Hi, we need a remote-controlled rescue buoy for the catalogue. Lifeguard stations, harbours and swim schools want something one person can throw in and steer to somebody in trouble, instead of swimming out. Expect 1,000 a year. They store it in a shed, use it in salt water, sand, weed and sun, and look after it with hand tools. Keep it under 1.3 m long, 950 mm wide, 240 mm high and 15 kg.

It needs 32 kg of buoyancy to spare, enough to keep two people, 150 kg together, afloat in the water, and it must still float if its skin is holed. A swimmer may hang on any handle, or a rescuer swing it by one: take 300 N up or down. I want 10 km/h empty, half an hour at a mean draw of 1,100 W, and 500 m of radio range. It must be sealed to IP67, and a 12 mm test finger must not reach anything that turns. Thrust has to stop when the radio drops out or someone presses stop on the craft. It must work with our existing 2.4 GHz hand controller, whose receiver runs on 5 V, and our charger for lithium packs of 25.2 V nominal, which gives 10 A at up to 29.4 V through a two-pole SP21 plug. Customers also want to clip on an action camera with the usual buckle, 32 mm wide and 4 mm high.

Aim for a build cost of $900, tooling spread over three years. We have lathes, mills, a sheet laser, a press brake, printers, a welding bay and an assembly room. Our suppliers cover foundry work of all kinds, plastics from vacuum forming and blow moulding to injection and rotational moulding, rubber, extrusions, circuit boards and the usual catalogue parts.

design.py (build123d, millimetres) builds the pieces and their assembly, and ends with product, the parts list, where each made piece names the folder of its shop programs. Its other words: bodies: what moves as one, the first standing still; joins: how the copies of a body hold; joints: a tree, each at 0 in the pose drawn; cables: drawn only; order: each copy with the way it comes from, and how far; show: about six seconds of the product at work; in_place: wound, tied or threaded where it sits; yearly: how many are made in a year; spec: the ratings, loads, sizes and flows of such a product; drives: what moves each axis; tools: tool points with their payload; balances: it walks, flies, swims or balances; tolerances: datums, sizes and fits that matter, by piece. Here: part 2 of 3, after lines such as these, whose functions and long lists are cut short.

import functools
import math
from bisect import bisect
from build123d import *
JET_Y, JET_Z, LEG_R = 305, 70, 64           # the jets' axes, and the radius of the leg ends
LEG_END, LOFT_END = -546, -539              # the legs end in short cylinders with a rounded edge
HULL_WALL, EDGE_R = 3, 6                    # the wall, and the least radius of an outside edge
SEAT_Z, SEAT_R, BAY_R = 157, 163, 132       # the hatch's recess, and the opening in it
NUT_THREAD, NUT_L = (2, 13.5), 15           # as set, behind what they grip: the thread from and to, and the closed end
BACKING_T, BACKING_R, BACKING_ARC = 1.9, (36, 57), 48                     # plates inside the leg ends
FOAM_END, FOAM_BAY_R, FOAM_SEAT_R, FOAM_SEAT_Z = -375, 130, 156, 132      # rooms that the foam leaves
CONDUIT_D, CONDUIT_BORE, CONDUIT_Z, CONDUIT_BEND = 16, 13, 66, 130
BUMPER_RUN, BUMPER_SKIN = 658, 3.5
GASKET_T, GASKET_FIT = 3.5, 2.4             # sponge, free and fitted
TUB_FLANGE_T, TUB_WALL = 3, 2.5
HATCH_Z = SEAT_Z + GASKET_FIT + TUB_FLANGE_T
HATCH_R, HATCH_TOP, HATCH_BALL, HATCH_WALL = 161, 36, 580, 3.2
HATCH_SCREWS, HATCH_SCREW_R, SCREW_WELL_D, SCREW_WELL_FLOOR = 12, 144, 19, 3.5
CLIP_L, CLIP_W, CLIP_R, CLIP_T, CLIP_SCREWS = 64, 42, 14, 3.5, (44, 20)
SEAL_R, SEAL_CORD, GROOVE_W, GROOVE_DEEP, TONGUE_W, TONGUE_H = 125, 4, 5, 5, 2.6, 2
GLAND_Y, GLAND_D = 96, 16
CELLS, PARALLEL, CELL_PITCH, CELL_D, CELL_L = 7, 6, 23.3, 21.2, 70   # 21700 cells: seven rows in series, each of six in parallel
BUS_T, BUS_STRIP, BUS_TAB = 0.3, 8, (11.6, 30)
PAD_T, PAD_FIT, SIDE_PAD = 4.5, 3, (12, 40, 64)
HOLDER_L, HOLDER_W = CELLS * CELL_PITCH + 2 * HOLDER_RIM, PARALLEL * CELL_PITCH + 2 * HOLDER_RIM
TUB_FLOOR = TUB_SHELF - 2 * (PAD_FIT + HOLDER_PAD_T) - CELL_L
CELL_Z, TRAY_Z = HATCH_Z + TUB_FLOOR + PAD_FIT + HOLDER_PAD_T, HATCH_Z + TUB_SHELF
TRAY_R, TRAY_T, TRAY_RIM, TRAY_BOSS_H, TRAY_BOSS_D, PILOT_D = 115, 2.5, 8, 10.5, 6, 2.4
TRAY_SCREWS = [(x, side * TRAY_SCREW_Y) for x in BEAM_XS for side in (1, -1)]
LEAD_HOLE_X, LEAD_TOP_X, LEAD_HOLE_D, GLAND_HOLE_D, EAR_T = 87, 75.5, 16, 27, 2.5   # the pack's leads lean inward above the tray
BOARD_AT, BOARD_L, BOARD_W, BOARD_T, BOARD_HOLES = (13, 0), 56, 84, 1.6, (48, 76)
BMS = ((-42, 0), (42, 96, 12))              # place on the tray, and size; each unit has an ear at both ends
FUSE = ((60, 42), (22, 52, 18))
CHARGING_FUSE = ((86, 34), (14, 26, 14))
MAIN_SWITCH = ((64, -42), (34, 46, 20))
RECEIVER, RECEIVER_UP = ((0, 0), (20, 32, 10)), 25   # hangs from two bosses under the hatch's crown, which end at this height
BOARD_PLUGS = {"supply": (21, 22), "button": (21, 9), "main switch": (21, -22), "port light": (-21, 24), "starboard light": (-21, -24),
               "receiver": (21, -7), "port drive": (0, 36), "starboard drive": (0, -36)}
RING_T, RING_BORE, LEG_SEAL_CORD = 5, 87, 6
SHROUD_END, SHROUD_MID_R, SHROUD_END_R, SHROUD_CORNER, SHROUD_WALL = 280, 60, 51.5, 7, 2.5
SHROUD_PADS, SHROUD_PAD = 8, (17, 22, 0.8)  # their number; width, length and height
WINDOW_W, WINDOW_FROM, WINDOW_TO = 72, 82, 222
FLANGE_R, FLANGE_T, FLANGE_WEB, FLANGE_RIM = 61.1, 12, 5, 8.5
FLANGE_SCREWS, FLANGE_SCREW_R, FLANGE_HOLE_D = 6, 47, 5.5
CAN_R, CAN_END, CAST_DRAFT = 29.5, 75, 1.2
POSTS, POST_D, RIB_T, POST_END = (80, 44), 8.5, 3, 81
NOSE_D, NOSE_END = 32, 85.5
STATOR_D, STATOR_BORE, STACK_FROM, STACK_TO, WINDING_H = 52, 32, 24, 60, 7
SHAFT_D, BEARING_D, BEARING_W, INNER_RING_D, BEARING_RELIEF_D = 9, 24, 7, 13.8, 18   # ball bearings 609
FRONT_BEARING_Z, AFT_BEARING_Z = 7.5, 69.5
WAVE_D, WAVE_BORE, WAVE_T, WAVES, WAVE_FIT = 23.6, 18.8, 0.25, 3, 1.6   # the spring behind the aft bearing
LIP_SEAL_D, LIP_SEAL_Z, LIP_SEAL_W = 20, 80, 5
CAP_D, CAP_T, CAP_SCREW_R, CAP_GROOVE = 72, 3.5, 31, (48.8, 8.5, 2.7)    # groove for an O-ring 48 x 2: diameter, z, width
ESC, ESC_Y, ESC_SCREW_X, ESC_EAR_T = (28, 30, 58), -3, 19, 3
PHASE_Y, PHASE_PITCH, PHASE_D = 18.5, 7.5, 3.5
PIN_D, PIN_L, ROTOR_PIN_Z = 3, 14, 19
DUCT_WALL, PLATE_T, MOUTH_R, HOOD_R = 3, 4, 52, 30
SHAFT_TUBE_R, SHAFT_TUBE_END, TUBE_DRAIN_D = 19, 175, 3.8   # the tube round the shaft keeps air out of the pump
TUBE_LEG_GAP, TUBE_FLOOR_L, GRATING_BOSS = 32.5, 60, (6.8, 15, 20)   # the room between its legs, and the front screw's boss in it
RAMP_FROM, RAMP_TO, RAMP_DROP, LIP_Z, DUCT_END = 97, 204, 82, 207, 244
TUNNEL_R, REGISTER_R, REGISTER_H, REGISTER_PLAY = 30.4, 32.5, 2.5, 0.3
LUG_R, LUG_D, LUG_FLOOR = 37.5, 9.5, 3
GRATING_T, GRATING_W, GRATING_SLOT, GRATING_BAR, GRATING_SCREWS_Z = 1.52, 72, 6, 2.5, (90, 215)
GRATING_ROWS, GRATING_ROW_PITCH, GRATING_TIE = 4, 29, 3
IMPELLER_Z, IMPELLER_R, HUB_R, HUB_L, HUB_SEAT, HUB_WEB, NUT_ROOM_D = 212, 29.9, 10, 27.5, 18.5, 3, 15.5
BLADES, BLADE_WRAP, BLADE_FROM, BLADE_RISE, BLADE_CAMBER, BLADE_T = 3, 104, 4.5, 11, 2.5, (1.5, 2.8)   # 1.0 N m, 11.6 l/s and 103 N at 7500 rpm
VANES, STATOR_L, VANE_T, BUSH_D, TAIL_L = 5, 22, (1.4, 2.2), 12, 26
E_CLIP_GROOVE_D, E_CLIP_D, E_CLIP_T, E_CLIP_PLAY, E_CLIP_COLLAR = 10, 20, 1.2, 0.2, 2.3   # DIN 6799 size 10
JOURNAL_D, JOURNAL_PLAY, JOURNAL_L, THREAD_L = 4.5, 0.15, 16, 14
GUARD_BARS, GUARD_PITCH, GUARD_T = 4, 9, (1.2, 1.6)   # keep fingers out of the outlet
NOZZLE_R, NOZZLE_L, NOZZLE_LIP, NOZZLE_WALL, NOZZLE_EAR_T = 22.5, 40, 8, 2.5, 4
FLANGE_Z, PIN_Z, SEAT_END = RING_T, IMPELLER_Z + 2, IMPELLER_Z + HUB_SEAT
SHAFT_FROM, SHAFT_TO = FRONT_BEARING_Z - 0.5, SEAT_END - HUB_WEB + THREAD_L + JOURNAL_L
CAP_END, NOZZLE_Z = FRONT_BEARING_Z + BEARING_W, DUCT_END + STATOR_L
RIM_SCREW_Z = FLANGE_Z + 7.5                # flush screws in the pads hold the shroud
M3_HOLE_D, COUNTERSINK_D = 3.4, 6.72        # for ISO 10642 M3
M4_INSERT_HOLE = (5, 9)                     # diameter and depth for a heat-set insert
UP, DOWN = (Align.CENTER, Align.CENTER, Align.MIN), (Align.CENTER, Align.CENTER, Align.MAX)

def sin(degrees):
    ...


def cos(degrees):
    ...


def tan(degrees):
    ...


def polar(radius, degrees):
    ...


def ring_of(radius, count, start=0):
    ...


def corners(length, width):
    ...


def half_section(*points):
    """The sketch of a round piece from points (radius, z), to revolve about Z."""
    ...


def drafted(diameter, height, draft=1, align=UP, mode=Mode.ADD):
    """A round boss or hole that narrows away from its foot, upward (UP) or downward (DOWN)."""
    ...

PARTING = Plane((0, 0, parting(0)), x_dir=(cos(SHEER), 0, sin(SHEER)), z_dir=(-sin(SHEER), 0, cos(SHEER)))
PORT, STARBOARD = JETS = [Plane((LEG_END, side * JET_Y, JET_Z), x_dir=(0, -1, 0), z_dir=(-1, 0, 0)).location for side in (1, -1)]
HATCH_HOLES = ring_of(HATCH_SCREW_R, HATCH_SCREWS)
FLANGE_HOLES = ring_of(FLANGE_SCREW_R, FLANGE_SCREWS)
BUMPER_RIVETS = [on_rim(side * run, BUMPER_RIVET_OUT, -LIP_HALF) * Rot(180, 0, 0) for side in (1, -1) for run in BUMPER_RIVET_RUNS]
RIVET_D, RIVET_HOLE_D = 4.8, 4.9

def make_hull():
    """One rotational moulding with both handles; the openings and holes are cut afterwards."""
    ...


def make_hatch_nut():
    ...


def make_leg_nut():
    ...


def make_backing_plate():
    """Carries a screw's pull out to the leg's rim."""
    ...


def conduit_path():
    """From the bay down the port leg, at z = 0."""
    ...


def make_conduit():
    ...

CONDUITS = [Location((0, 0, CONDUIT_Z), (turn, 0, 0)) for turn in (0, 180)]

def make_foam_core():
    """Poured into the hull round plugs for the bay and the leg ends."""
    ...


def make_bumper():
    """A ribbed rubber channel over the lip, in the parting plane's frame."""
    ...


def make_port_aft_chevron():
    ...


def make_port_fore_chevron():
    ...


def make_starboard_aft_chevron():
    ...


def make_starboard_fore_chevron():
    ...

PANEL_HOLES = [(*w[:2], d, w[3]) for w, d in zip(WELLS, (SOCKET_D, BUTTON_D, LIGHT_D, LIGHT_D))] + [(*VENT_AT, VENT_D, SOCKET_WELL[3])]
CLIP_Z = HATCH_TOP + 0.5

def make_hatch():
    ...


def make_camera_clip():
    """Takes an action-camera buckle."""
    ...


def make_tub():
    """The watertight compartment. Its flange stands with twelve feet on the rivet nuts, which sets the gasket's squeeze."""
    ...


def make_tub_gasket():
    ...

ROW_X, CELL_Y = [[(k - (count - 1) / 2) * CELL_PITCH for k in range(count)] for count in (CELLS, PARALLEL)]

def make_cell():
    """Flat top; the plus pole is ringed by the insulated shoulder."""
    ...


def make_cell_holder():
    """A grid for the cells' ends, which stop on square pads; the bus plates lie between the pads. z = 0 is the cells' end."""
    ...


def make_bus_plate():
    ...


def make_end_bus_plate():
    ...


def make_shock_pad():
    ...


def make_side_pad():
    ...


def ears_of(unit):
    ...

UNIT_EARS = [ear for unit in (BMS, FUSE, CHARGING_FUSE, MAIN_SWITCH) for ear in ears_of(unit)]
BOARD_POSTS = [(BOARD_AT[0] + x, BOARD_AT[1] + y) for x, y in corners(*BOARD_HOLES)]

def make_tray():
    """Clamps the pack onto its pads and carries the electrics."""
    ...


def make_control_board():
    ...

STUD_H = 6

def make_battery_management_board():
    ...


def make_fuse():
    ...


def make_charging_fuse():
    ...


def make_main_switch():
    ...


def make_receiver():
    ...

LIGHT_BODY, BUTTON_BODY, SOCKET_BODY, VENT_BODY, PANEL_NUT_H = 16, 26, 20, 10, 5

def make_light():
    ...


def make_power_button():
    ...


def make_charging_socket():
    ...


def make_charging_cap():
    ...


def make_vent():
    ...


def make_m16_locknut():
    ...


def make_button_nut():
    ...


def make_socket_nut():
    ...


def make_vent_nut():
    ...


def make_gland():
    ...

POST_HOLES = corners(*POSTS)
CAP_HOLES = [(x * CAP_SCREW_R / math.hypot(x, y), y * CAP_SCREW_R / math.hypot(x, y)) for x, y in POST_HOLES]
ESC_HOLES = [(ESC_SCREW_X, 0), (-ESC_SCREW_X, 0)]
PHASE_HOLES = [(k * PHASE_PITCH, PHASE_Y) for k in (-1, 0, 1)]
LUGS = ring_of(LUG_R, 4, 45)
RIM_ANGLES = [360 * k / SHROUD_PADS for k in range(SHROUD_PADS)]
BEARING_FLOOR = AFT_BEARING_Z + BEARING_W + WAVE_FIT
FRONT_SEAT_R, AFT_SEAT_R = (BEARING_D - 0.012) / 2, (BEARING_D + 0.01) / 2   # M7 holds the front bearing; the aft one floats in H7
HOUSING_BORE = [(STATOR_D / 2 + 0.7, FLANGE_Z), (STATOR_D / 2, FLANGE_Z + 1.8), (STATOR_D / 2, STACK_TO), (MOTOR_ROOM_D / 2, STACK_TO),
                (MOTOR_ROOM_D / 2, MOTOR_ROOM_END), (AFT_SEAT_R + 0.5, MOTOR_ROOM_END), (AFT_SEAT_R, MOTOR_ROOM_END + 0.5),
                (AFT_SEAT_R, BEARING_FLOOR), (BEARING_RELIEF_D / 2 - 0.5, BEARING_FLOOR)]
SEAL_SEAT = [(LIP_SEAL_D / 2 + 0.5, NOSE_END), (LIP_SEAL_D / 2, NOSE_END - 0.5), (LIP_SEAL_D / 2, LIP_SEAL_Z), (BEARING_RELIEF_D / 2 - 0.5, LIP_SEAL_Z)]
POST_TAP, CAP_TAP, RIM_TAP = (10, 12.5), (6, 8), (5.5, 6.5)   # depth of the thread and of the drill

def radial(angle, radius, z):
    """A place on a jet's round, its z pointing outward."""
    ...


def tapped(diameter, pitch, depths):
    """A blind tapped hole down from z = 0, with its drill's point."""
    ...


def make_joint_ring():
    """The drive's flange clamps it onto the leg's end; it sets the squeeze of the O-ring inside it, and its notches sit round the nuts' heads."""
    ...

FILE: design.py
def housing_casting(stock):
    """The motor housing's outside: flange, can, nose, and four ribs with posts for the duct; stock is left where it is turned."""
    web, top, lean = FLANGE_Z + FLANGE_WEB, FLANGE_Z + FLANGE_T, tan(CAST_DRAFT)
    rim = [(FLANGE_R + stock + 0.3, FLANGE_Z - stock), (FLANGE_R + stock, top)] if stock else \
          [(FLANGE_R - 0.4, FLANGE_Z), (FLANGE_R, FLANGE_Z + 0.4), (FLANGE_R, top)]
    nose = [(NOSE_D / 2 + 1.4, NOSE_END + stock), (0, NOSE_END + stock)] if stock else \
           [(NOSE_D / 2 + 1.55, POST_END), (NOSE_D / 2, POST_END), (NOSE_D / 2, NOSE_END - 0.5), (NOSE_D / 2 - 0.5, NOSE_END), (0, NOSE_END)]
    with BuildPart() as casting:
        with BuildSketch(Plane.XZ) as section:
            root = (CAN_R + (CAN_END - web) * lean, web)
            Polygon((0, FLANGE_Z - stock), *rim, (FLANGE_R - FLANGE_RIM + 1.5, top), (FLANGE_R - FLANGE_RIM, web), root,
                    (CAN_R, CAN_END), (NOSE_D / 2 + 1.7, CAN_END), *nose, align=None)
            fillet([section.vertices().sort_by_distance((*p, 0))[0] for p in (root, (CAN_R, CAN_END))], 3)
        revolve(axis=Axis.Z)
        for (x, y), cap_hole in zip(POST_HOLES, CAP_HOLES):
            with Locations((x, y, web)):
                drafted(POST_D + 2 * (POST_END - web) * lean, POST_END + stock - web, CAST_DRAFT)
            with Locations((*cap_hole, web)):
                drafted(10, 7, 10)
            with BuildSketch(Plane.XY.offset(web)):
                with Locations(Location((0.78 * x, 0.78 * y), math.degrees(math.atan2(y, x)))):
                    Rectangle(22, RIB_T + 2 * (CAN_END - web) * lean)
            extrude(amount=CAN_END - web - 4, taper=CAST_DRAFT)
    return casting.part


def make_motor_housing():
    """The motor's can and the drive's flange in one casting; the water in the shroud cools it."""
    casting, post_hole, cap_hole, rim_hole = housing_casting(0), tapped(4, 0.7, POST_TAP), tapped(3, 0.5, CAP_TAP), tapped(3, 0.5, RIM_TAP)
    with BuildPart() as housing:
        add(casting)
        revolve(half_section((0, FLANGE_Z), *HOUSING_BORE, *SEAL_SEAT[::-1], (0, NOSE_END)), axis=Axis.Z, mode=Mode.SUBTRACT)
        with Locations(*[(x, y, FLANGE_Z) for x, y in FLANGE_HOLES]):
            Cylinder(FLANGE_HOLE_D / 2, FLANGE_T, align=UP, mode=Mode.SUBTRACT)
        with Locations(*[(x, y, POST_END) for x, y in POST_HOLES]):
            add(post_hole, mode=Mode.SUBTRACT)
        with Locations(*[Location((x, y, FLANGE_Z), (180, 0, 0)) for x, y in CAP_HOLES]):
            add(cap_hole, mode=Mode.SUBTRACT)
        with Locations(*[radial(angle, FLANGE_R, RIM_SCREW_Z) for angle in RIM_ANGLES]):
            add(rim_hole, mode=Mode.SUBTRACT)
    return housing.part


CAP_Z, CAP_SPIGOT_R, PHASE_HOLE_D = FLANGE_Z - CAP_T, STATOR_D / 2 - 0.025, PHASE_D + 2
CAP_OUTSIDE = [(CAP_SPIGOT_R - 0.5, CAP_END), (CAP_SPIGOT_R, CAP_END - 0.5), (CAP_SPIGOT_R, FLANGE_Z), (CAP_D / 2, FLANGE_Z), (CAP_D / 2, CAP_Z)]
CAP_BORE = [(FRONT_SEAT_R + 0.5, CAP_END), (FRONT_SEAT_R, CAP_END - 0.5), (FRONT_SEAT_R, FRONT_BEARING_Z),
            (BEARING_RELIEF_D / 2, FRONT_BEARING_Z), (BEARING_RELIEF_D / 2, FRONT_BEARING_Z - 2)]


def make_motor_cap():
    """Carries the front bearing, which takes the thrust, and the speed controller."""
    (groove_d, groove_z, groove_w), blind_hole = CAP_GROOVE, tapped(3, 0.5, CAP_TAP)
    with BuildPart() as cap:
        revolve(half_section(*CAP_OUTSIDE, (0, CAP_Z), (0, CAP_BORE[-1][1]), *CAP_BORE[::-1]), axis=Axis.Z)
        revolve(half_section((groove_d / 2, groove_z), (STATOR_D, groove_z), (STATOR_D, groove_z + groove_w), (groove_d / 2, groove_z + groove_w)),
                axis=Axis.Z, mode=Mode.SUBTRACT)
        with Locations(*[Location((x, y, CAP_Z), (180, 0, 0)) for x, y in CAP_HOLES]):
            CounterSinkHole(M3_HOLE_D / 2, COUNTERSINK_D / 2, counter_sink_angle=90)
        with Locations(*[Location((x, y, CAP_Z), (180, 0, 0)) for x, y in ESC_HOLES]):
            add(blind_hole, mode=Mode.SUBTRACT)
        with Locations(*[(x, y, CAP_Z) for x, y in PHASE_HOLES]):
            Cylinder(PHASE_HOLE_D / 2, CAP_END, align=UP, mode=Mode.SUBTRACT)
    return cap.part


def make_lead_bush():
    """Seals a phase lead in the cap; its wall of 1.2 is squeezed to 1."""
    with BuildPart() as bush:
        revolve(half_section((PHASE_D / 2, CAP_Z - 1.5), (3.5, CAP_Z - 1.5), (3.5, CAP_Z), (PHASE_HOLE_D / 2 + 0.2, CAP_Z), (PHASE_HOLE_D / 2 + 0.2, CAP_END),
                             (PHASE_D / 2, CAP_END)), axis=Axis.Z)
    return bush.part


def make_motor_stator():
    """Twelve slots, wound; bonded into the can with 0.04 of play."""
    with BuildPart() as stator:
        with BuildSketch(Plane.XY.offset(STACK_FROM)):
            Circle(STATOR_D / 2 - 0.02)
            Circle(STATOR_BORE / 2, mode=Mode.SUBTRACT)
            with PolarLocations(STATOR_BORE / 2, 12, 15):
                Rectangle(3, 1.6, mode=Mode.SUBTRACT)
        extrude(amount=STACK_TO - STACK_FROM)
        with BuildSketch(Plane.XY.offset(STACK_FROM - WINDING_H)):
            with PolarLocations(20.5, 12):
                RectangleRounded(5.5, 8.4, 2)
        extrude(amount=STACK_TO - STACK_FROM + 2 * WINDING_H)
    return stator.part


def make_motor_rotor():
    """Magnets on a steel hub, whose ends space the bearings; bonded with 0.04 of play, and pinned."""
    with BuildPart() as rotor:
        revolve(half_section((SHAFT_D / 2 + 0.02, CAP_END), (INNER_RING_D / 2, CAP_END), (INNER_RING_D / 2, STACK_FROM), (STATOR_BORE / 2 - 0.5, STACK_FROM),
                             (STATOR_BORE / 2 - 0.5, STACK_TO), (INNER_RING_D / 2, STACK_TO), (INNER_RING_D / 2, AFT_BEARING_Z), (SHAFT_D / 2 + 0.02, AFT_BEARING_Z)), axis=Axis.Z)
        with Locations((0, 0, ROTOR_PIN_Z)):
            Cylinder(PIN_D / 2, STATOR_BORE, rotation=(0, 90, 0), mode=Mode.SUBTRACT)
    return rotor.part


THREAD_FROM, THREAD_TO, THREAD_ROOT_R, RELIEF_W = SEAT_END - HUB_WEB, SEAT_END - HUB_WEB + THREAD_L, 2.3, 2
JOURNAL_R, GROUND_R = (JOURNAL_D - JOURNAL_PLAY) / 2, (SHAFT_D + 0.004) / 2   # k5, for the inner rings
SHAFT_TAIL = [(JOURNAL_R - 0.4, SHAFT_TO), (JOURNAL_R, SHAFT_TO - 0.4), (JOURNAL_R, THREAD_TO), (3, THREAD_TO - 0.8),
              (3, THREAD_FROM), (SHAFT_D / 2 - 0.4, THREAD_FROM), (GROUND_R, THREAD_FROM - 1.2)]
PIN_HOLES = [(ROTOR_PIN_Z, PIN_D - 0.02), (PIN_Z, PIN_D + 0.02)]   # the rotor's pin is pressed in; the impeller's slips in, and its hub shuts it in
SHAFT_NOSE = [(SHAFT_D / 2 - 0.4, SHAFT_FROM), (GROUND_R, SHAFT_FROM + 0.4)]


def make_shaft():
    """Ground over its length for bearings, rotor, seal and impeller; M6 for the locknut, then the tail journal."""
    with BuildPart() as shaft:
        revolve(half_section((0, SHAFT_TO), *SHAFT_TAIL, *SHAFT_NOSE[::-1], (0, SHAFT_FROM)), axis=Axis.Z)
        revolve(half_section((THREAD_ROOT_R, THREAD_FROM), (5, THREAD_FROM), (5, THREAD_FROM + RELIEF_W), (THREAD_ROOT_R, THREAD_FROM + RELIEF_W)), axis=Axis.Z, mode=Mode.SUBTRACT)
        for z, diameter in PIN_HOLES:
            with Locations((0, 0, z)):
                Cylinder(diameter / 2, 2 * SHAFT_D, rotation=(0, 90, 0), mode=Mode.SUBTRACT)
    return shaft.part


def tube(outside, bore, length):
    with BuildPart() as ring:
        with BuildSketch():
            Circle(outside / 2)
            Circle(bore / 2, mode=Mode.SUBTRACT)
        extrude(amount=length)
    return ring.part


def make_bearing_inner_ring():
    return tube(INNER_RING_D, SHAFT_D, BEARING_W)


def make_bearing_outer_ring():
    with BuildPart() as ring:
        revolve(half_section((INNER_RING_D / 2 + 0.1, 0.3), (10, 0.3), (10, 0), (BEARING_D / 2, 0), (BEARING_D / 2, BEARING_W), (10, BEARING_W),
                             (10, BEARING_W - 0.3), (INNER_RING_D / 2 + 0.1, BEARING_W - 0.3)), axis=Axis.Z)
    return ring.part


def make_wave_spring():
    """Preloads both bearings and takes up the housing's tolerance; its crests stand 0.2 into the aft bearing."""
    rise = WAVE_FIT + 0.2 - WAVE_T
    outline = [(WAVE_BORE / 2, 0), (WAVE_D / 2, 0), (WAVE_D / 2, -WAVE_T), (WAVE_BORE / 2, -WAVE_T)]
    wave = Solid.make_loft([Wire.make_polygon([(*polar(r, 360 / WAVES * k / 12), z - rise * sin(15 * k) ** 2) for r, z in outline]) for k in range(13)])
    with BuildPart() as spring:
        with PolarLocations(0, WAVES):
            add(wave)
    return spring.part


def make_lip_seal():
    """Two lips, which stand 0.2 into the shaft; the rubber case is 0.2 larger than its seat."""
    lip, case = SHAFT_D / 2 - 0.2, LIP_SEAL_D / 2 + 0.1
    with BuildPart() as seal:
        revolve(half_section((lip, 0.6), (5.5, 0), (case, 0), (case, LIP_SEAL_W), (8.5, LIP_SEAL_W), (8.5, 2), (6.5, 2), (6.5, 4.6),
                             (5.3, 4.6), (lip, 3.6), (5.3, 1.8)), axis=Axis.Z)
    return seal.part


PLUG_D, PLUG_THREAD, PLUG_L = 19, 8, 34


def make_speed_controller():
    """Potted in an aluminium case with two ears, the phase terminals on top and the socket in front; the motor's cap cools it."""
    width, height, length = ESC
    with BuildPart() as case:
        with BuildSketch(Plane.XY.offset(CAP_Z)):
            with Locations((0, ESC_Y)):
                RectangleRounded(width, height, 3)
        extrude(amount=-length)
        with BuildSketch(Plane.XY.offset(CAP_Z)):
            SlotCenterToCenter(2 * ESC_SCREW_X, 8)
            with Locations(*ESC_HOLES):
                Circle(M3_HOLE_D / 2, mode=Mode.SUBTRACT)
        extrude(amount=-ESC_EAR_T)
        with Locations((0, ESC_Y + height / 2, CAP_Z - 30)):
            Box(21, 9, 12, align=(Align.CENTER, Align.MIN, Align.MAX))
        with Locations((0, 0, CAP_Z - length)):
            Cylinder(PLUG_D / 2 - 1.5, PLUG_THREAD, align=DOWN)
    return case.part


def make_drive_plug():
    """Keyed five-pole plug with a screw collar; z = 0 is the socket's foot."""
    with BuildPart() as plug:
        revolve(half_section((PLUG_D / 2 - 1.5, 0), (PLUG_D / 2 + 1, 0), (PLUG_D / 2 + 1, -12), (PLUG_D / 2 - 1, -13), (PLUG_D / 2 - 1, -24), (6.5, -PLUG_L),
                             (0, -PLUG_L), (0, -PLUG_THREAD), (PLUG_D / 2 - 1.5, -PLUG_THREAD)), axis=Axis.Z)
    return plug.part


def hood(wall, start, end):
    """The intake's ramp, an arch that rises from the mouth to the tunnel, so far outside the water's way."""
    sections = []
    for k in range(15):
        z = start + (end - start) * k / 14
        left = max(RAMP_TO - z, 0) / (RAMP_TO - RAMP_FROM)
        slope = 1.5 * RAMP_DROP / (RAMP_TO - RAMP_FROM) * left ** 0.5
        y, r = -RAMP_DROP * left ** 1.5 + wall * (math.hypot(1, slope) - 1), HOOD_R + wall
        side, foot = Vector(r * cos(1), y + r * sin(1), z), Vector(r * cos(1) + 70 * tan(1), y + r * sin(1) - 70, z)
        other, other_foot = (Vector(-p.X, p.Y, z) for p in (side, foot))
        sections.append(Wire([Edge.make_three_point_arc(side, (0, y + r, z), other), Edge.make_line(other, other_foot),
                              Edge.make_line(other_foot, foot), Edge.make_line(foot, side)]))
    return Solid.make_loft(sections)


def shaft_tube_body(radius):
    """The shaft tube as a solid from the plate into the ramp: a round top on two drafted legs."""
    x, y = polar(radius, 0.6)
    foot = x + MOUTH_R * tan(0.6)
    with BuildPart() as body:
        with BuildSketch(Plane.XY.offset(POST_END + 1)):
            with BuildLine():
                ThreePointArc((x, y), (0, radius), (-x, y))
                Polyline((-x, y), (-foot, -MOUTH_R - 1), (foot, -MOUTH_R - 1), (x, y))
            make_face()
        extrude(amount=SHAFT_TUBE_END - POST_END - 1)
    return body.part


def lug_outline(tube_r):
    """A tube with the pump's four screw lugs."""
    with BuildSketch() as outline:
        Circle(tube_r)
        with PolarLocations(LUG_R, 4, 45):
            Circle(LUG_D / 2)
        fillet([v for v in outline.vertices() if abs(Vector(v).length - tube_r) < 0.01 and abs(v.Y) > 1], 1.5)
    return outline.sketch


PLATE_BACK = Plane((0, 0, POST_END + PLATE_T), x_dir=(1, 0, 0), z_dir=(0, sin(0.6), cos(0.6)))   # drafted toward the top
LIP_BACK = Plane((0, 0, LIP_Z + DUCT_WALL), x_dir=(1, 0, 0), z_dir=(0, -sin(0.6), cos(0.6)))
SHAFT_WAY = (SHAFT_D + 3.4, RAMP_TO - POST_END - 30, 0.5)   # diameter, length and draft
TUBE_DRAIN, TUBE_DRAIN_AT = (TUBE_DRAIN_D, TUBE_FLOOR_L, 0.5), (0, 2 - NOSE_D / 2, POST_END)   # from the tube's floor into the water's way
TUNNEL = [(0, LIP_Z - 1), (TUNNEL_R - 0.15, LIP_Z - 1), (TUNNEL_R + 0.2, DUCT_END - REGISTER_H), (REGISTER_R, DUCT_END - REGISTER_H), (REGISTER_R, DUCT_END), (0, DUCT_END)]
TUNNEL_WALL = 3.8
GATE_PAD = radial(90, TUNNEL_R + TUNNEL_WALL, RAMP_TO)
GRATING_SEATS, PILOT_DEEP = [radial(-90, MOUTH_R, z) for z in GRATING_SCREWS_Z], 9


def duct_moulding():
    outside, water, tunnel = hood(DUCT_WALL, RAMP_FROM - 6, LIP_Z + 5), hood(0, RAMP_FROM - 4, LIP_Z + 2), lug_outline(TUNNEL_R + TUNNEL_WALL)
    shaft_tube = shaft_tube_body(SHAFT_TUBE_R)
    with BuildPart() as way:
        add(water)
        split(bisect_by=Plane((0, 0, LIP_Z), z_dir=(0, sin(0.6), cos(0.6))), keep=Keep.BOTTOM)
    with BuildPart() as plate:
        with BuildSketch(Plane.XY.offset(POST_END + PLATE_T + 1)):
            RectangleRounded(POSTS[0] + 12, POSTS[1] + 12, 6)
            Rectangle(2 * SHAFT_TUBE_R + 4, 2 * MOUTH_R - 44, align=(Align.CENTER, Align.MAX))
        extrude(amount=-PLATE_T - 1, taper=1)
        split(bisect_by=PLATE_BACK, keep=Keep.BOTTOM)
        add(shaft_tube)
        with Locations((0, 0, POST_END)):
            drafted(NOSE_D + 0.2, SHAFT_TUBE_END - POST_END + 1, 0.5, mode=Mode.SUBTRACT)
        with BuildSketch(Plane.XY.offset(POST_END)) as between_legs:
            Rectangle(TUBE_LEG_GAP, 2 * MOUTH_R, align=(Align.CENTER, Align.MAX))
            Circle(SHAFT_TUBE_R, mode=Mode.SUBTRACT)
            fillet(between_legs.vertices().group_by(Axis.Y)[-1], 1)
        extrude(amount=TUBE_FLOOR_L, taper=0.5, mode=Mode.SUBTRACT)
    with BuildPart() as aft:
        extrude(Pos(0, 0, LIP_Z + 2) * tunnel, DUCT_END - LIP_Z - 2, taper=0.6)
        with BuildSketch(Plane.XY.offset(LIP_Z + 2)):
            with Locations((0, -TUNNEL_R - 1)):
                Rectangle(6.5, 25, align=(Align.CENTER, Align.MAX))
        extrude(amount=GRATING_SCREWS_Z[1] + 3.5 - LIP_Z - 2, taper=1)
        split(bisect_by=LIP_BACK, keep=Keep.TOP)
    with BuildPart() as duct:
        add(outside)
        split(bisect_by=LIP_BACK, keep=Keep.BOTTOM)
        with BuildSketch(Plane.XY.offset(GRATING_SCREWS_Z[0] - 3.5 + GRATING_BOSS[2])):
            with Locations((0, PILOT_DEEP + 3 - MOUTH_R)):
                Rectangle(*GRATING_BOSS[:2], align=(Align.CENTER, Align.MAX))
        extrude(amount=-GRATING_BOSS[2], taper=1)
        with Locations(GATE_PAD):
            Cone(4, 3.5, 2.5, align=DOWN)
        add([plate.part, aft.part])
        add(way.part, mode=Mode.SUBTRACT)
        Cylinder(MOUTH_R, DUCT_END + 1, align=UP, mode=Mode.INTERSECT)
        revolve(half_section(*TUNNEL), axis=Axis.Z, mode=Mode.SUBTRACT)
        with Locations(TUBE_DRAIN_AT):
            drafted(*TUBE_DRAIN, mode=Mode.SUBTRACT)
        with Locations((0, 0, POST_END)):
            drafted(*SHAFT_WAY, mode=Mode.SUBTRACT)
            with Locations(*POST_HOLES):
                drafted(4.6, PLATE_T + 1, mode=Mode.SUBTRACT)
        with Locations(*[(x, y, DUCT_END) for x, y in LUGS]):
            Hole(M4_INSERT_HOLE[0] / 2, M4_INSERT_HOLE[1])
            drafted(4.9, DUCT_END - LIP_Z - DUCT_WALL - LUG_FLOOR, 0.5, align=DOWN, mode=Mode.SUBTRACT)
    return duct.part


def make_intake_duct():
    """Leads the water from the mouth under the shroud up to the impeller; it sits on the housing's nose and posts.
    The nose, bedded in neutral silicone sealant, shuts the shaft tube, which floods from the water's way and keeps the lip seal wet."""
    moulding, pilot = duct_moulding(), tapped(PILOT_D, 0, (1, PILOT_DEEP))
    with BuildPart() as duct:
        add(moulding)
        with Locations(*GRATING_SEATS):
            add(pilot, mode=Mode.SUBTRACT)
    return duct.part


GRATING_FROM, GRATING_TO = GRATING_SCREWS_Z[0] - 5, GRATING_SCREWS_Z[1] + 5
GRATING_MID_R = MOUTH_R + GRATING_T / 2
GRATING_SLOTS = [(k - 3.5) * (GRATING_SLOT + GRATING_BAR) for k in range(8)]   # along the arc, from the keel line
GRATING_BAYS = [(RAMP_FROM - 2 + k * GRATING_ROW_PITCH, RAMP_FROM - 2 + (k + 1) * GRATING_ROW_PITCH - GRATING_TIE) for k in range(GRATING_ROWS)]


def make_grating():
    """A rolled plate whose slots keep fingers and weed out."""
    half = math.degrees(GRATING_W / 2 / GRATING_MID_R)
    with BuildPart() as grating:
        wall = half_section((MOUTH_R, GRATING_FROM), (MOUTH_R + GRATING_T, GRATING_FROM), (MOUTH_R + GRATING_T, GRATING_TO), (MOUTH_R, GRATING_TO))
        revolve(Rot(0, 0, -90 - half) * wall, axis=Axis.Z, revolution_arc=2 * half)
        for start, end in GRATING_BAYS:
            with BuildSketch(*[radial(-90 + math.degrees(arc / GRATING_MID_R), MOUTH_R - 1, (start + end) / 2) for arc in GRATING_SLOTS]):
                SlotOverall(end - start, GRATING_SLOT)
            extrude(amount=GRATING_T + 2, mode=Mode.SUBTRACT)
        with Locations(*GRATING_SEATS):
            Cylinder(M3_HOLE_D / 2, 4 * GRATING_T, mode=Mode.SUBTRACT)
    return grating.part


def blade_z(t):
    """The blade's middle line, from its leading edge (0) to its trailing edge (1); the pitch grows from 38 to 55."""
    return IMPELLER_Z + BLADE_FROM + BLADE_RISE * t + BLADE_CAMBER * t * t


BLADE_STATIONS = [k / 10 for k in range(11)]


def impeller_casting(hand, tip_r):
    sections = []
    for t in BLADE_STATIONS:
        thick = BLADE_T[0] + (BLADE_T[1] - BLADE_T[0]) * sin(180 * t)
        outline = [(HUB_R - 1, -0.7 * thick), (tip_r, -thick / 2), (tip_r, thick / 2), (HUB_R - 1, 0.7 * thick)]
        sections.append(Wire.make_polygon([(*polar(r, hand * BLADE_WRAP * t), blade_z(t) + z) for r, z in outline]))
    blade = Solid.make_loft(sections)
    with BuildPart() as impeller:
        with Locations((0, 0, IMPELLER_Z)):
            Cylinder(HUB_R, HUB_L, align=UP, rotation=(0, 0, -hand * 8))
        chamfer(impeller.edges().group_by(Axis.Z)[0], 1)
        with PolarLocations(0, BLADES):
            add(blade)
        with Locations((0, 0, IMPELLER_Z)):
            Box(PIN_L + 1, PIN_D + 0.3, PIN_Z + PIN_D / 2 + 0.5 - IMPELLER_Z, align=UP, mode=Mode.SUBTRACT)
    return impeller.part


BORE_R, STUD_HOLE_D = SHAFT_D / 2 + 0.02, 6.6
IMPELLER_BORE = [(BORE_R + 0.4, IMPELLER_Z), (BORE_R, IMPELLER_Z + 0.4), (BORE_R, THREAD_FROM), (STUD_HOLE_D / 2, THREAD_FROM)]


def impeller(hand):
    """Three blades; the slot in the hub's face takes the drive pin, and the nut draws the hub's web onto the shaft's shoulder."""
    casting = impeller_casting(hand, IMPELLER_R)
    with BuildPart() as wheel:
        add(casting)
        revolve(half_section((0, IMPELLER_Z), *IMPELLER_BORE, (STUD_HOLE_D / 2, SEAT_END), (0, SEAT_END)), axis=Axis.Z, mode=Mode.SUBTRACT)
        with Locations((0, 0, SEAT_END)):
            Cylinder(NUT_ROOM_D / 2, HUB_L, align=UP, mode=Mode.SUBTRACT)
    return wheel.part


def make_right_hand_impeller():
    return impeller(1)


def make_left_hand_impeller():
    return impeller(-1)


def make_pump_stator():
    """Five straight vanes take the swirl out of either hand's jet, and carry the tail bush."""
    outline, front = lug_outline(TUNNEL_R + 3.6), DUCT_END - REGISTER_H + 0.2
    with BuildPart() as stator:
        extrude(Pos(0, 0, DUCT_END) * outline, STATOR_L, taper=0.6)
        with Locations((0, 0, front)):
            Cylinder(REGISTER_R - REGISTER_PLAY, REGISTER_H, align=UP)
        revolve(half_section((0, front), (TUNNEL_R + 0.2, front), (TUNNEL_R - 0.1, NOZZLE_Z - REGISTER_H), (REGISTER_R, NOZZLE_Z - REGISTER_H),
                             (REGISTER_R, NOZZLE_Z), (0, NOZZLE_Z)), axis=Axis.Z, mode=Mode.SUBTRACT)
        for angle in range(90, 450, 360 // VANES):
            with BuildSketch(radial(angle, HUB_R - 1, DUCT_END)):
                chord = STATOR_L - REGISTER_H
                Polygon((0, -VANE_T[0] / 2), (chord, -VANE_T[1] / 2), (chord, VANE_T[1] / 2), (0, VANE_T[0] / 2), align=None)
            extrude(amount=TUNNEL_R + 2 - HUB_R)
        revolve(half_section((BUSH_D / 2 - 0.1, DUCT_END), (HUB_R - 0.2, DUCT_END), (HUB_R, NOZZLE_Z - REGISTER_H), (BUSH_D / 2 + 0.1, NOZZLE_Z - REGISTER_H)), axis=Axis.Z)
        with Locations(*[(x, y, NOZZLE_Z) for x, y in LUGS]):
            drafted(4.9, STATOR_L, 0.5, align=DOWN, mode=Mode.SUBTRACT)
    return stator.part


BUSH_SHOULDER, BUSH_DEEP = NOZZLE_Z - REGISTER_H, (JOURNAL_L + 1, JOURNAL_L + 3)
E_CLIP_Z = DUCT_END - E_CLIP_PLAY - E_CLIP_T
BUSH_GROOVE, BUSH_NOSE, BUSH_MOUTH_D = (E_CLIP_Z, E_CLIP_Z + E_CLIP_T + 0.05), E_CLIP_Z - E_CLIP_COLLAR, 7
BUSH_SHANK = [(BUSH_D / 2 - 0.5, BUSH_NOSE), (BUSH_D / 2 - 0.2, BUSH_NOSE + 0.3), (BUSH_D / 2 - 0.2, DUCT_END), (BUSH_D / 2 - 0.06, DUCT_END + 0.6),
              (BUSH_D / 2 + 0.14, BUSH_SHOULDER), (HUB_R, BUSH_SHOULDER)]
TAIL_CONE = [(HUB_R, BUSH_SHOULDER + 6), (2.5, BUSH_SHOULDER + TAIL_L)]


def make_tail_bush():
    """The water-lubricated bearing of the shaft's end, and the hub's tail cone; an E-clip keeps it in when the wet hub swells."""
    with BuildPart() as bush:
        revolve(half_section((0, DUCT_END), (BUSH_MOUTH_D / 2, DUCT_END), (BUSH_MOUTH_D / 2, BUSH_NOSE), *BUSH_SHANK, *TAIL_CONE, (0, TAIL_CONE[-1][1])), axis=Axis.Z)
        with BuildSketch(Plane.XY.offset(BUSH_GROOVE[0])):
            Circle(BUSH_D)
            Circle(E_CLIP_GROOVE_D / 2, mode=Mode.SUBTRACT)
        extrude(amount=BUSH_GROOVE[1] - BUSH_GROOVE[0], mode=Mode.SUBTRACT)
        with Locations(Location((0, 0, DUCT_END), (180, 0, 0))):
            add(tapped(JOURNAL_D, 0.2, BUSH_DEEP), mode=Mode.SUBTRACT)
    return bush.part


NOZZLE_END = NOZZLE_Z + NOZZLE_L


def make_nozzle():
    outline, front, throat = lug_outline(TUNNEL_R + 3.4), NOZZLE_Z - REGISTER_H + 0.2, NOZZLE_END - NOZZLE_LIP
    with BuildPart() as guard:
        with BuildSketch(Plane.XZ):
            with Locations((0, NOZZLE_END)), GridLocations(GUARD_PITCH, 1, GUARD_BARS, 1):
                Polygon((-GUARD_T[0] / 2, 1 - NOZZLE_LIP), (GUARD_T[0] / 2, 1 - NOZZLE_LIP), (GUARD_T[1] / 2, 0), (-GUARD_T[1] / 2, 0), align=None)
        extrude(amount=NOZZLE_R + 1, both=True)
        Cylinder(NOZZLE_R + 1, NOZZLE_END, align=UP, mode=Mode.INTERSECT)
    with BuildPart() as nozzle:
        extrude(Pos(0, 0, NOZZLE_Z) * outline, NOZZLE_EAR_T, taper=1)
        revolve(half_section((0, front), (REGISTER_R - REGISTER_PLAY, front), (REGISTER_R - REGISTER_PLAY, NOZZLE_Z), (TUNNEL_R + NOZZLE_WALL, NOZZLE_Z),
                             (NOZZLE_R + NOZZLE_WALL + 0.2, throat), (NOZZLE_R + NOZZLE_WALL - 0.3, NOZZLE_END), (0, NOZZLE_END)), axis=Axis.Z)
        revolve(half_section((0, front), (TUNNEL_R, front), (TUNNEL_R - 0.1, NOZZLE_Z + 1), (NOZZLE_R + 0.2, throat), (NOZZLE_R, NOZZLE_END), (0, NOZZLE_END)),
                axis=Axis.Z, mode=Mode.SUBTRACT)
        add(guard.part)
        with Locations(*[(x, y, NOZZLE_Z + NOZZLE_EAR_T) for x, y in LUGS]):
            drafted(4.6, NOZZLE_EAR_T, align=DOWN, mode=Mode.SUBTRACT)
    return nozzle.part


def shroud_body(inset, start=FLANGE_Z):
    """The shroud as a solid, so far inside its outer surface."""
    end = (SHROUD_END_R - inset, SHROUD_END - inset)
    with BuildPart() as body:
        with BuildSketch(Plane.XZ) as section:
            with BuildLine():
                Polyline(end, (0, end[1]), (0, start), (LEG_R - inset, start))
                ThreePointArc((LEG_R - inset, start), (SHROUD_MID_R - inset, SHROUD_END / 2), end)
            make_face()
            fillet(section.vertices().sort_by_distance((*end, 0))[0], SHROUD_CORNER - inset)
        revolve(axis=Axis.Z)
    return body.part


PAD_TOP_R, SHROUD_HOLE_R, DRAINS, DRAIN_D = LEG_R + SHROUD_PAD[2], 31, ring_of(39, 4), 6


def shroud_window(grow):
    """The intake's window, drafted for a slide that draws downward."""
    with BuildPart() as window:
        with BuildSketch(Plane.XZ.offset(MOUTH_R / 2)):
            with Locations((0, (WINDOW_FROM + WINDOW_TO) / 2)):
                RectangleRounded(WINDOW_W + 2 * grow, WINDOW_TO - WINDOW_FROM + 2 * grow, 2.5 + grow)
        extrude(amount=LEG_R + 10, taper=-1)
    return window.part


def shroud_moulding():
    width, length, _ = SHROUD_PAD
    outside, room, window = shroud_body(0), shroud_body(SHROUD_WALL), shroud_window(0)
    with BuildPart() as pads:
        with BuildSketch(*[radial(angle, LEG_R - 3, FLANGE_Z) for angle in RIM_ANGLES]) as pad:
            Trapezoid(width, length, 88, rotation=-90, align=(Align.CENTER, Align.MIN))
            fillet(pad.vertices().group_by(Axis.X)[-1], 5)
        extrude(amount=6)
        with Locations((0, 0, FLANGE_Z)):
            drafted(2 * PAD_TOP_R + 0.1, length + 1, 0.7, mode=Mode.INTERSECT)
    with BuildPart() as shroud:
        add([outside, pads.part])
        add(room, mode=Mode.SUBTRACT)
        add(window, mode=Mode.SUBTRACT)
        with Locations((0, 0, SHROUD_END)):
            Cylinder(SHROUD_HOLE_R, SHROUD_WALL, align=DOWN, mode=Mode.SUBTRACT)
            with Locations(*DRAINS):
                Cylinder(DRAIN_D / 2, SHROUD_WALL, align=DOWN, mode=Mode.SUBTRACT)
    return shroud.part


def make_shroud():
    """Floods through the intake window, and drains round the nozzle."""
    moulding = shroud_moulding()
    with BuildPart() as shroud:
        add(moulding)
        with Locations(*[radial(angle, PAD_TOP_R, RIM_SCREW_Z) for angle in RIM_ANGLES]):
            CounterSinkHole(M3_HOLE_D / 2, COUNTERSINK_D / 2, 6, counter_sink_angle=90)
    return shroud.part


# ================================================================ Standard parts
def cap_screw(d, length):
    """ISO 4762."""
    head, key = {3: (5.5, 2.5), 4: (7, 3), 5: (8.5, 4)}[d]
    with BuildPart() as screw:
        revolve(half_section((0, -length), (0.38 * d, -length), (d / 2, 0.12 * d - length), (d / 2, 0), (head / 2, 0), (head / 2, 0.9 * d), (head / 2 - 0.4, d), (0, d)), axis=Axis.Z)
        with BuildSketch(Plane.XY.offset(d)):
            RegularPolygon(key / 2, 6, major_radius=False)
        extrude(amount=-0.55 * d, mode=Mode.SUBTRACT)
    return screw.part


def countersunk_screw(length):
    """ISO 10642, M3."""
    with BuildPart() as screw:
        revolve(half_section((0, -length), (1.2, -length), (1.5, 0.3 - length), (1.5, -1.86), (3.36, 0), (0, 0)), axis=Axis.Z)
        with BuildSketch():
            RegularPolygon(1, 6, major_radius=False)
        extrude(amount=-1.3, mode=Mode.SUBTRACT)
    return screw.part


def tapping_screw(d, length):
    head, high = 1.9 * d, 0.83 * d
    with BuildPart() as screw:
        revolve(half_section((0, -length), (0.1 * d, -length), (d / 2, 0.8 * d - length), (d / 2, 0), (head / 2, 0), (head / 2, 0.55 * high), (0.33 * head, high), (0, high)), axis=Axis.Z)
        with Locations((0, 0, high)):
            Box(d, 0.2 * d, high / 2, align=DOWN, mode=Mode.SUBTRACT)
            Box(0.2 * d, d, high / 2, align=DOWN, mode=Mode.SUBTRACT)
    return screw.part


def make_bumper_rivet():
    """Closed-end blind rivet as set, through the bumper and one wall of the lip."""
    shank, grip = RIVET_D / 2, BUMPER_SKIN + HULL_WALL + 0.2
    with BuildPart() as rivet:
        revolve(half_section((1.2, -2), (1.2, 1.5), (2.6, 1.4), (4.75, 0.4), (4.75, 0), (shank, 0), (shank, -grip), (3.6, -grip), (3.6, -grip - 1.5),
                             (shank, -grip - 3), (shank, -grip - 5), (0, -grip - 5), (0, -2)), axis=Axis.Z)
    return rivet.part


def o_ring(bore, cord):
    with BuildPart() as ring:
        Torus((bore + cord) / 2, cord / 2)
    return ring.part


def heat_set_insert(d, length):
    with BuildPart() as insert:
        revolve(half_section((d / 2, 0), (d / 2 + 0.5, 0), (d / 2 + 0.5, -length), (d / 2, -length)), axis=Axis.Z)
    return insert.part


def make_impeller_nut():
    """ISO 7040 M6."""
    with BuildPart() as nut:
        with BuildSketch():
            RegularPolygon(5, 6, major_radius=False)
        extrude(amount=5.2)
        with Locations((0, 0, 5.2)):
            Cone(4.7, 4, 1.8, align=UP)
        Cylinder(3, 7, align=UP, mode=Mode.SUBTRACT)
    return nut.part

def make_bush_clip():
    """DIN 6799."""
    with BuildPart() as clip:
        with BuildSketch():
            Circle(E_CLIP_D / 2)
            Circle(E_CLIP_GROOVE_D / 2, mode=Mode.SUBTRACT)
            Rectangle(E_CLIP_D, 0.86 * E_CLIP_GROOVE_D, align=(Align.MIN, Align.CENTER), mode=Mode.SUBTRACT)
        extrude(amount=E_CLIP_T)
    return clip.part


def make_cross_pin():
    """ISO 2338."""
    with BuildPart() as pin:
        Cylinder(PIN_D / 2, PIN_L, align=UP)
        chamfer(pin.edges().filter_by(GeomType.CIRCLE), 0.3)
    return pin.part


def in_jets(*places):
    """These places of a jet, in the port and then in the starboard jet."""
    return [jet * place for jet in JETS for place in places]


def at(points, z, flip=False):
    return [Location((x, y, z), (180 * flip, 0, 0)) for x, y in points]


HERE = Location()
UNIT_Z = TRAY_Z + TRAY_BOSS_H
PLUG_Z = CAP_Z - ESC[2]

if __name__ == "__main__":
    hatch_nut, leg_nut, backing, conduit, cell, holder = make_hatch_nut(), make_leg_nut(), make_backing_plate(), make_conduit(), make_cell(), make_cell_holder()
    bus, end_bus, shock_pad, side_pad, gland, locknut, light = make_bus_plate(), make_end_bus_plate(), make_shock_pad(), make_side_pad(), make_gland(), make_m16_locknut(), make_light()
    joint_ring, housing, cap, stator, rotor, shaft = make_joint_ring(), make_motor_housing(), make_motor_cap(), make_motor_stator(), make_motor_rotor(), make_shaft()
    inner_ring, outer_ring, lip_seal, pin, nut = make_bearing_inner_ring(), make_bearing_outer_ring(), make_lip_seal(), make_cross_pin(), make_impeller_nut()
    controller, plug, duct, grating, vanes, bush = make_speed_controller(), make_drive_plug(), make_intake_duct(), make_grating(), make_pump_stator(), make_tail_bush()
    nozzle, shroud, cap_seal, lead_bush, wave_spring, e_clip = make_nozzle(), make_shroud(), o_ring(48, 2), make_lead_bush(), make_wave_spring(), make_bush_clip()
    m5, m4, m4_long, m3, m3_cap = cap_screw(5, 25), cap_screw(4, 12), cap_screw(4, 35), countersunk_screw(8), cap_screw(3, 8)
    small_tapping, rivet, m5_washer, m6_washer = tapping_screw(2.9, 9.5), make_bumper_rivet(), tube(10, 5.3, 1), tube(12, 6.4, 1.6)
    m3_insert, m4_insert, leg_seal = heat_set_insert(3, 4), heat_set_insert(4, 8), o_ring(CAP_D, LEG_SEAL_CORD)
    socket_at, button_at, *lights_at, vent_at = [Pos(x, y, HATCH_Z + floor) for x, y, _, floor in PANEL_HOLES]
    under, glands_at, pack_top = Pos(0, 0, -HATCH_WALL), [(0, GLAND_Y), (0, -GLAND_Y)], CELL_Z + CELL_L
    bearings_at = in_jets(Pos(0, 0, FRONT_BEARING_Z), Pos(0, 0, AFT_BEARING_Z))
    assembly = Compound(children=[
        HERE * make_hull(),  # Hull-1
        *[p * hatch_nut for p in at(HATCH_HOLES, SEAT_Z)],  # Hatch nut
        *[p * backing for p in in_jets(*[Location((0, 0, -HULL_WALL - BACKING_T), (0, 0, 360 * k / FLANGE_SCREWS)) for k in range(FLANGE_SCREWS)])],  # Backing plate
        *[p * leg_nut for p in in_jets(*at(FLANGE_HOLES, 0))],  # Leg nut
        *[p * conduit for p in CONDUITS],  # Conduit
        HERE * make_foam_core(),  # Foam core-1
        PARTING.location * make_bumper(),  # Bumper-1
        *[PARTING.location * p * Pos(0, 0, BUMPER_SKIN) * rivet for p in BUMPER_RIVETS],  # Bumper rivet
        HERE * make_port_aft_chevron(),  # Port aft chevron-1
        HERE * make_port_fore_chevron(),  # Port fore chevron-1
        HERE * make_starboard_aft_chevron(),  # Starboard aft chevron-1
        HERE * make_starboard_fore_chevron(),  # Starboard fore chevron-1
        Pos(0, 0, SEAT_Z - (GASKET_T - GASKET_FIT) / 2) * make_tub_gasket(),  # Tub gasket-1
        Pos(0, 0, HATCH_Z) * make_tub(),  # Tub-1
        *[p * m4_insert for p in at(TRAY_SCREWS, TRAY_Z) + in_jets(*at(LUGS, DUCT_END))],  # M4 insert
        *[p * gland for p in at(glands_at, TRAY_Z)],  # Gland
        *[p * locknut for p in at(glands_at, TRAY_Z - TUB_WALL) + [p * under for p in lights_at]],  # M16 locknut
        *[p * shock_pad for z in (HATCH_Z + TUB_FLOOR, TRAY_Z - PAD_FIT) for p in at([(0, 0)], z - (PAD_T - PAD_FIT) / 2)],  # Shock pad
        *[Location((x, y, CELL_Z + CELL_L / 2), (0, math.copysign(90, x), 0)) * side_pad for x, y in corners(HOLDER_L - 4, 2 * 40)],  # Side pad
        *[p * holder for p in at([(0, 0)], CELL_Z) + at([(0, 0)], pack_top, True)],  # Cell holder
        *[p * cell for k, x in enumerate(ROW_X) for p in at([(x, y) for y in CELL_Y], pack_top if k % 2 else CELL_Z, k % 2)],  # Cell
        *[Pos(x + CELL_PITCH / 2, 0, CELL_Z - BUS_T if k % 2 else pack_top) * bus for k, x in enumerate(ROW_X[:-1])],  # Bus plate
        *[p * end_bus for p in (Location((ROW_X[0], 0, CELL_Z - BUS_T), (0, 0, 180)), Pos(ROW_X[-1], 0, pack_top))],  # End bus plate
        Pos(0, 0, TRAY_Z) * make_tray(),  # Tray-1
        *[p * m4 for p in at(TRAY_SCREWS, TRAY_Z + TRAY_T)],  # Clamp screw, nylon patch
        Pos(*BOARD_AT, UNIT_Z) * make_control_board(),  # Control board-1
        Pos(*BMS[0], UNIT_Z) * make_battery_management_board(),  # Battery management board-1
        Pos(*FUSE[0], UNIT_Z) * make_fuse(),  # Fuse-1
        Pos(*CHARGING_FUSE[0], UNIT_Z) * make_charging_fuse(),  # Charging fuse-1
        Pos(*MAIN_SWITCH[0], UNIT_Z) * make_main_switch(),  # Main switch-1
        Location((*RECEIVER[0], HATCH_Z + RECEIVER_UP), (180, 0, 0)) * make_receiver(),  # Receiver-1
        *[p * small_tapping for p in at(ears_of(RECEIVER), HATCH_Z + RECEIVER_UP - EAR_T, True)],  # Receiver screw
        *[p * small_tapping for p in at(UNIT_EARS, UNIT_Z + EAR_T) + at(BOARD_POSTS, UNIT_Z + BOARD_T)],  # Tray screw
        Pos(0, 0, HATCH_Z - GROOVE_DEEP + SEAL_CORD / 2) * o_ring(2 * SEAL_R - SEAL_CORD, SEAL_CORD),  # Hatch seal-1
        Pos(0, 0, HATCH_Z) * make_hatch(),  # Hatch-1
        *[p * m5_washer for p in at(HATCH_HOLES, HATCH_Z + SCREW_WELL_FLOOR)],  # Hatch washer
        *[p * m5 for p in at(HATCH_HOLES, HATCH_Z + SCREW_WELL_FLOOR + 1)],  # Hatch screw, nylon patch
        *[p * m3_insert for p in at(corners(*CLIP_SCREWS), HATCH_Z + CLIP_Z)],  # M3 insert
        Pos(0, 0, HATCH_Z + CLIP_Z) * make_camera_clip(),  # Camera clip-1
        *[p * m3 for p in at(corners(*CLIP_SCREWS), HATCH_Z + CLIP_Z + CLIP_T)],  # Clip screw
        *[p * light for p in lights_at],  # Light
        button_at * make_power_button(),  # Power button-1
        button_at * under * make_button_nut(),  # Button nut-1
        socket_at * make_charging_socket(),  # Charging socket-1
        socket_at * under * make_socket_nut(),  # Socket nut-1
        socket_at * make_charging_cap(),  # Charging cap-1
        vent_at * make_vent(),  # Vent-1
        vent_at * under * make_vent_nut(),  # Vent nut-1
        *[p * joint_ring for p in JETS],  # Joint ring
        *[p * leg_seal for p in in_jets(Pos(0, 0, RING_T / 2))],  # Leg seal
        *[p * housing for p in JETS],  # Motor housing
        *[p * m5 for p in in_jets(*at(FLANGE_HOLES, FLANGE_Z + FLANGE_WEB + 1))],  # Flange screw, nylon patch
        *[p * m5_washer for p in in_jets(*at(FLANGE_HOLES, FLANGE_Z + FLANGE_WEB))],  # Flange washer
        *[p * stator for p in JETS],  # Motor stator
        *[p * rotor for p in JETS],  # Motor rotor
        *[p * shaft for p in JETS],  # Shaft
        *[p * pin for p in in_jets(*[Location((-PIN_L / 2, 0, z), (0, 90, 0)) for z in (ROTOR_PIN_Z, PIN_Z)])],  # Cross pin
        *[p * inner_ring for p in bearings_at],  # Bearing inner ring
        *[p * outer_ring for p in bearings_at],  # Bearing outer ring
        *[p * wave_spring for p in in_jets(Pos(0, 0, BEARING_FLOOR))],  # Wave spring
        *[p * lip_seal for p in in_jets(Pos(0, 0, LIP_SEAL_Z))],  # Lip seal
        *[p * cap for p in JETS],  # Motor cap
        *[p * cap_seal for p in in_jets(Pos(0, 0, CAP_GROOVE[1] + CAP_GROOVE[2] / 2))],  # Cap seal
        *[p * lead_bush for p in in_jets(*at(PHASE_HOLES, 0))],  # Lead bush
        *[p * m3 for p in in_jets(*at(CAP_HOLES, CAP_Z, True))],  # Cap screw, thread lock
        *[p * controller for p in JETS],  # Speed controller
        *[p * m3_cap for p in in_jets(*at(ESC_HOLES, CAP_Z - ESC_EAR_T, True))],  # Controller screw, thread lock
        *[p * plug for p in in_jets(Pos(0, 0, PLUG_Z))],  # Drive plug
        *[p * duct for p in JETS],  # Intake duct
        *[p * m4 for p in in_jets(*[Pos(x, y, POST_END + PLATE_T - y * tan(0.6) + 0.03) for x, y in POST_HOLES])],  # Duct screw, thread lock
        PORT * make_right_hand_impeller(),  # Right hand impeller-1
        STARBOARD * make_left_hand_impeller(),  # Left hand impeller-1
        *[p * m6_washer for p in in_jets(Pos(0, 0, SEAT_END))],  # Impeller washer
        *[p * nut for p in in_jets(Pos(0, 0, SEAT_END + 1.6))],  # Impeller nut
        *[p * vanes for p in JETS],  # Pump stator
        *[p * bush for p in JETS],  # Tail bush
        *[p * e_clip for p in in_jets(Pos(0, 0, E_CLIP_Z))],  # Bush clip
        *[p * nozzle for p in JETS],  # Nozzle
        *[p * m4_long for p in in_jets(*at(LUGS, NOZZLE_Z + NOZZLE_EAR_T))],  # Nozzle screw, thread lock
        *[p * shroud for p in JETS],  # Shroud
        *[p * m3 for p in in_jets(*[radial(angle, PAD_TOP_R, RIM_SCREW_Z) for angle in RIM_ANGLES])],  # Shroud screw, nylon patch
        *[p * grating for p in JETS],  # Grating
        *[p * small_tapping for p in in_jets(*[radial(-90, MOUTH_R + GRATING_T, z) for z in GRATING_SCREWS_Z])],  # Grating screw
    ])


# ================================================================ Product
def copies(name, first, last=None):
    return [f"{name}-{k}" for k in range(first, (last or first) + 1)]


def each(name, jet, count=1):
    """The copies of a piece in the port (1) or starboard (2) jet."""
    return copies(name, (jet - 1) * count + 1, jet * count)


def made(folder, material, finish, **more):
    return {"folder": folder, "material": material, "finish": finish, **more}


def bought(name, material, finish, grams=None, **more):
    return {"bought": name, "material": material, "finish": finish, **({"grams": grams} if grams else {}), **more}


def stainless(name, **more):
    return bought(name, "stainless steel 316", "stainless steel", **more)


def thread(male, d, pitch, start, end, x=0, y=0):
    return {"male": male, "d": d, "pitch": pitch, "from": [x, y, start], "to": [x, y, end]}


def panel_fitting(name, material, finish, grams, d, pitch, body, *more):
    return bought(name, material, finish, grams, threads=[thread(True, d, pitch, 0, -body), *more])


def locknut_for(name, d, pitch):
    return bought(name, "PA6", "black plastic", threads=[thread(False, d, pitch, 0, -PANEL_NUT_H)])


def rivet_nut_for(grip):
    return stainless("closed-end knurled rivet nut M5 x 22.5, flat head with seal, grip 3 to 5.5", set=True,
                     threads=[thread(False, 5, 0.8, -grip - NUT_THREAD[0], -grip - NUT_THREAD[1])])


def lead(d, finish, *points):
    """A cable through points; a point may be a pair of place and direction."""
    places = [Vector(p[0] if len(p) == 2 else p) for p in points]
    ways = [Vector(p[1]) if len(p) == 2 else places[min(k + 1, len(places) - 1)] - places[max(k - 1, 0)] for k, p in enumerate(points)]
    return {"d": d, "finish": finish, "through": [["hull", [round(v, 2) for v in p], [round(v, 3) for v in w.normalized()]] for p, w in zip(places, ways)]}


def arch(d, finish, start, end, top, *before):
    """A lead that rises from one terminal and comes down on another."""
    middle = ((start[0] + end[0]) / 2, (start[1] + end[1]) / 2, top)
    return lead(d, finish, *before, (start, RISE), (middle, (end[0] - start[0], end[1] - start[1], 0)), (end, FALL))


def hanging(d, finish, start, end, level, hand):
    """A lead from a terminal on the tray up to a fitting in the hatch; one flat coil lets the hatch be lifted to unplug it."""
    across = Vector(end[0] - start[0], end[1] - start[1], 0)
    way, middle, radius = across.normalized(), Vector(start[0], start[1], level) + across * 0.4, 20
    aside, trough = Vector(-way.Y, way.X, 0) * hand, Vector(end) - way * 12
    coil = [(middle + way * radius * sin(a) + aside * radius * (1 - cos(a)) + Vector(0, 0, -(d + 1) * a / 360), way * cos(a) + aside * sin(a)) for a in range(0, 361, 90)]
    return lead(d, finish, (start, RISE), *coil, ((trough.X, trough.Y, end[2] - 12), way), (end, RISE))


def stud(unit, place):
    return unit[0][0] + place[0], unit[0][1] + place[1], UNIT_Z + unit[1][2] + STUD_H


def board_plug(name):
    return BOARD_AT[0] + BOARD_PLUGS[name][0], BOARD_AT[1] + BOARD_PLUGS[name][1], UNIT_Z + BOARD_T + 7


def tail_of(hole, body):
    return hole[0], hole[1], HATCH_Z + hole[3] - body


def in_jet(jet, x, y, z):
    return tuple((jet * Pos(x, y, z)).position)


def leg_cable(side):
    """It slides in its conduit; a loop in the hollow leg lets the drive or the tub be drawn out to reach the plug."""
    path, radius, plug_x = conduit_path(), 30, LEG_END - PLUG_Z + PLUG_L
    inside = [((p.X, side * p.Y, CONDUIT_Z), (w.X, side * w.Y, 0)) for p, w in ((path @ (k / 8), path % (k / 8)) for k in range(9))]
    loop = [((FOAM_END - 45 - radius * sin(a), side * (JET_Y - radius * (1 - cos(a))), JET_Z - 12 + 14 * a / 360), (-cos(a), -side * sin(a), 0.07)) for a in range(0, 361, 45)]
    return lead(9.5, "black rubber", ((0, side * GLAND_Y, GLAND_TOP), FALL), ((0, side * GLAND_Y, TRAY_Z - 7), FALL),
                ((-30, side * (GLAND_Y + 2), CONDUIT_Z), (-1, side * 0.1, 0)), *inside, *loop, ((plug_x, side * JET_Y, JET_Z), ASTERN))
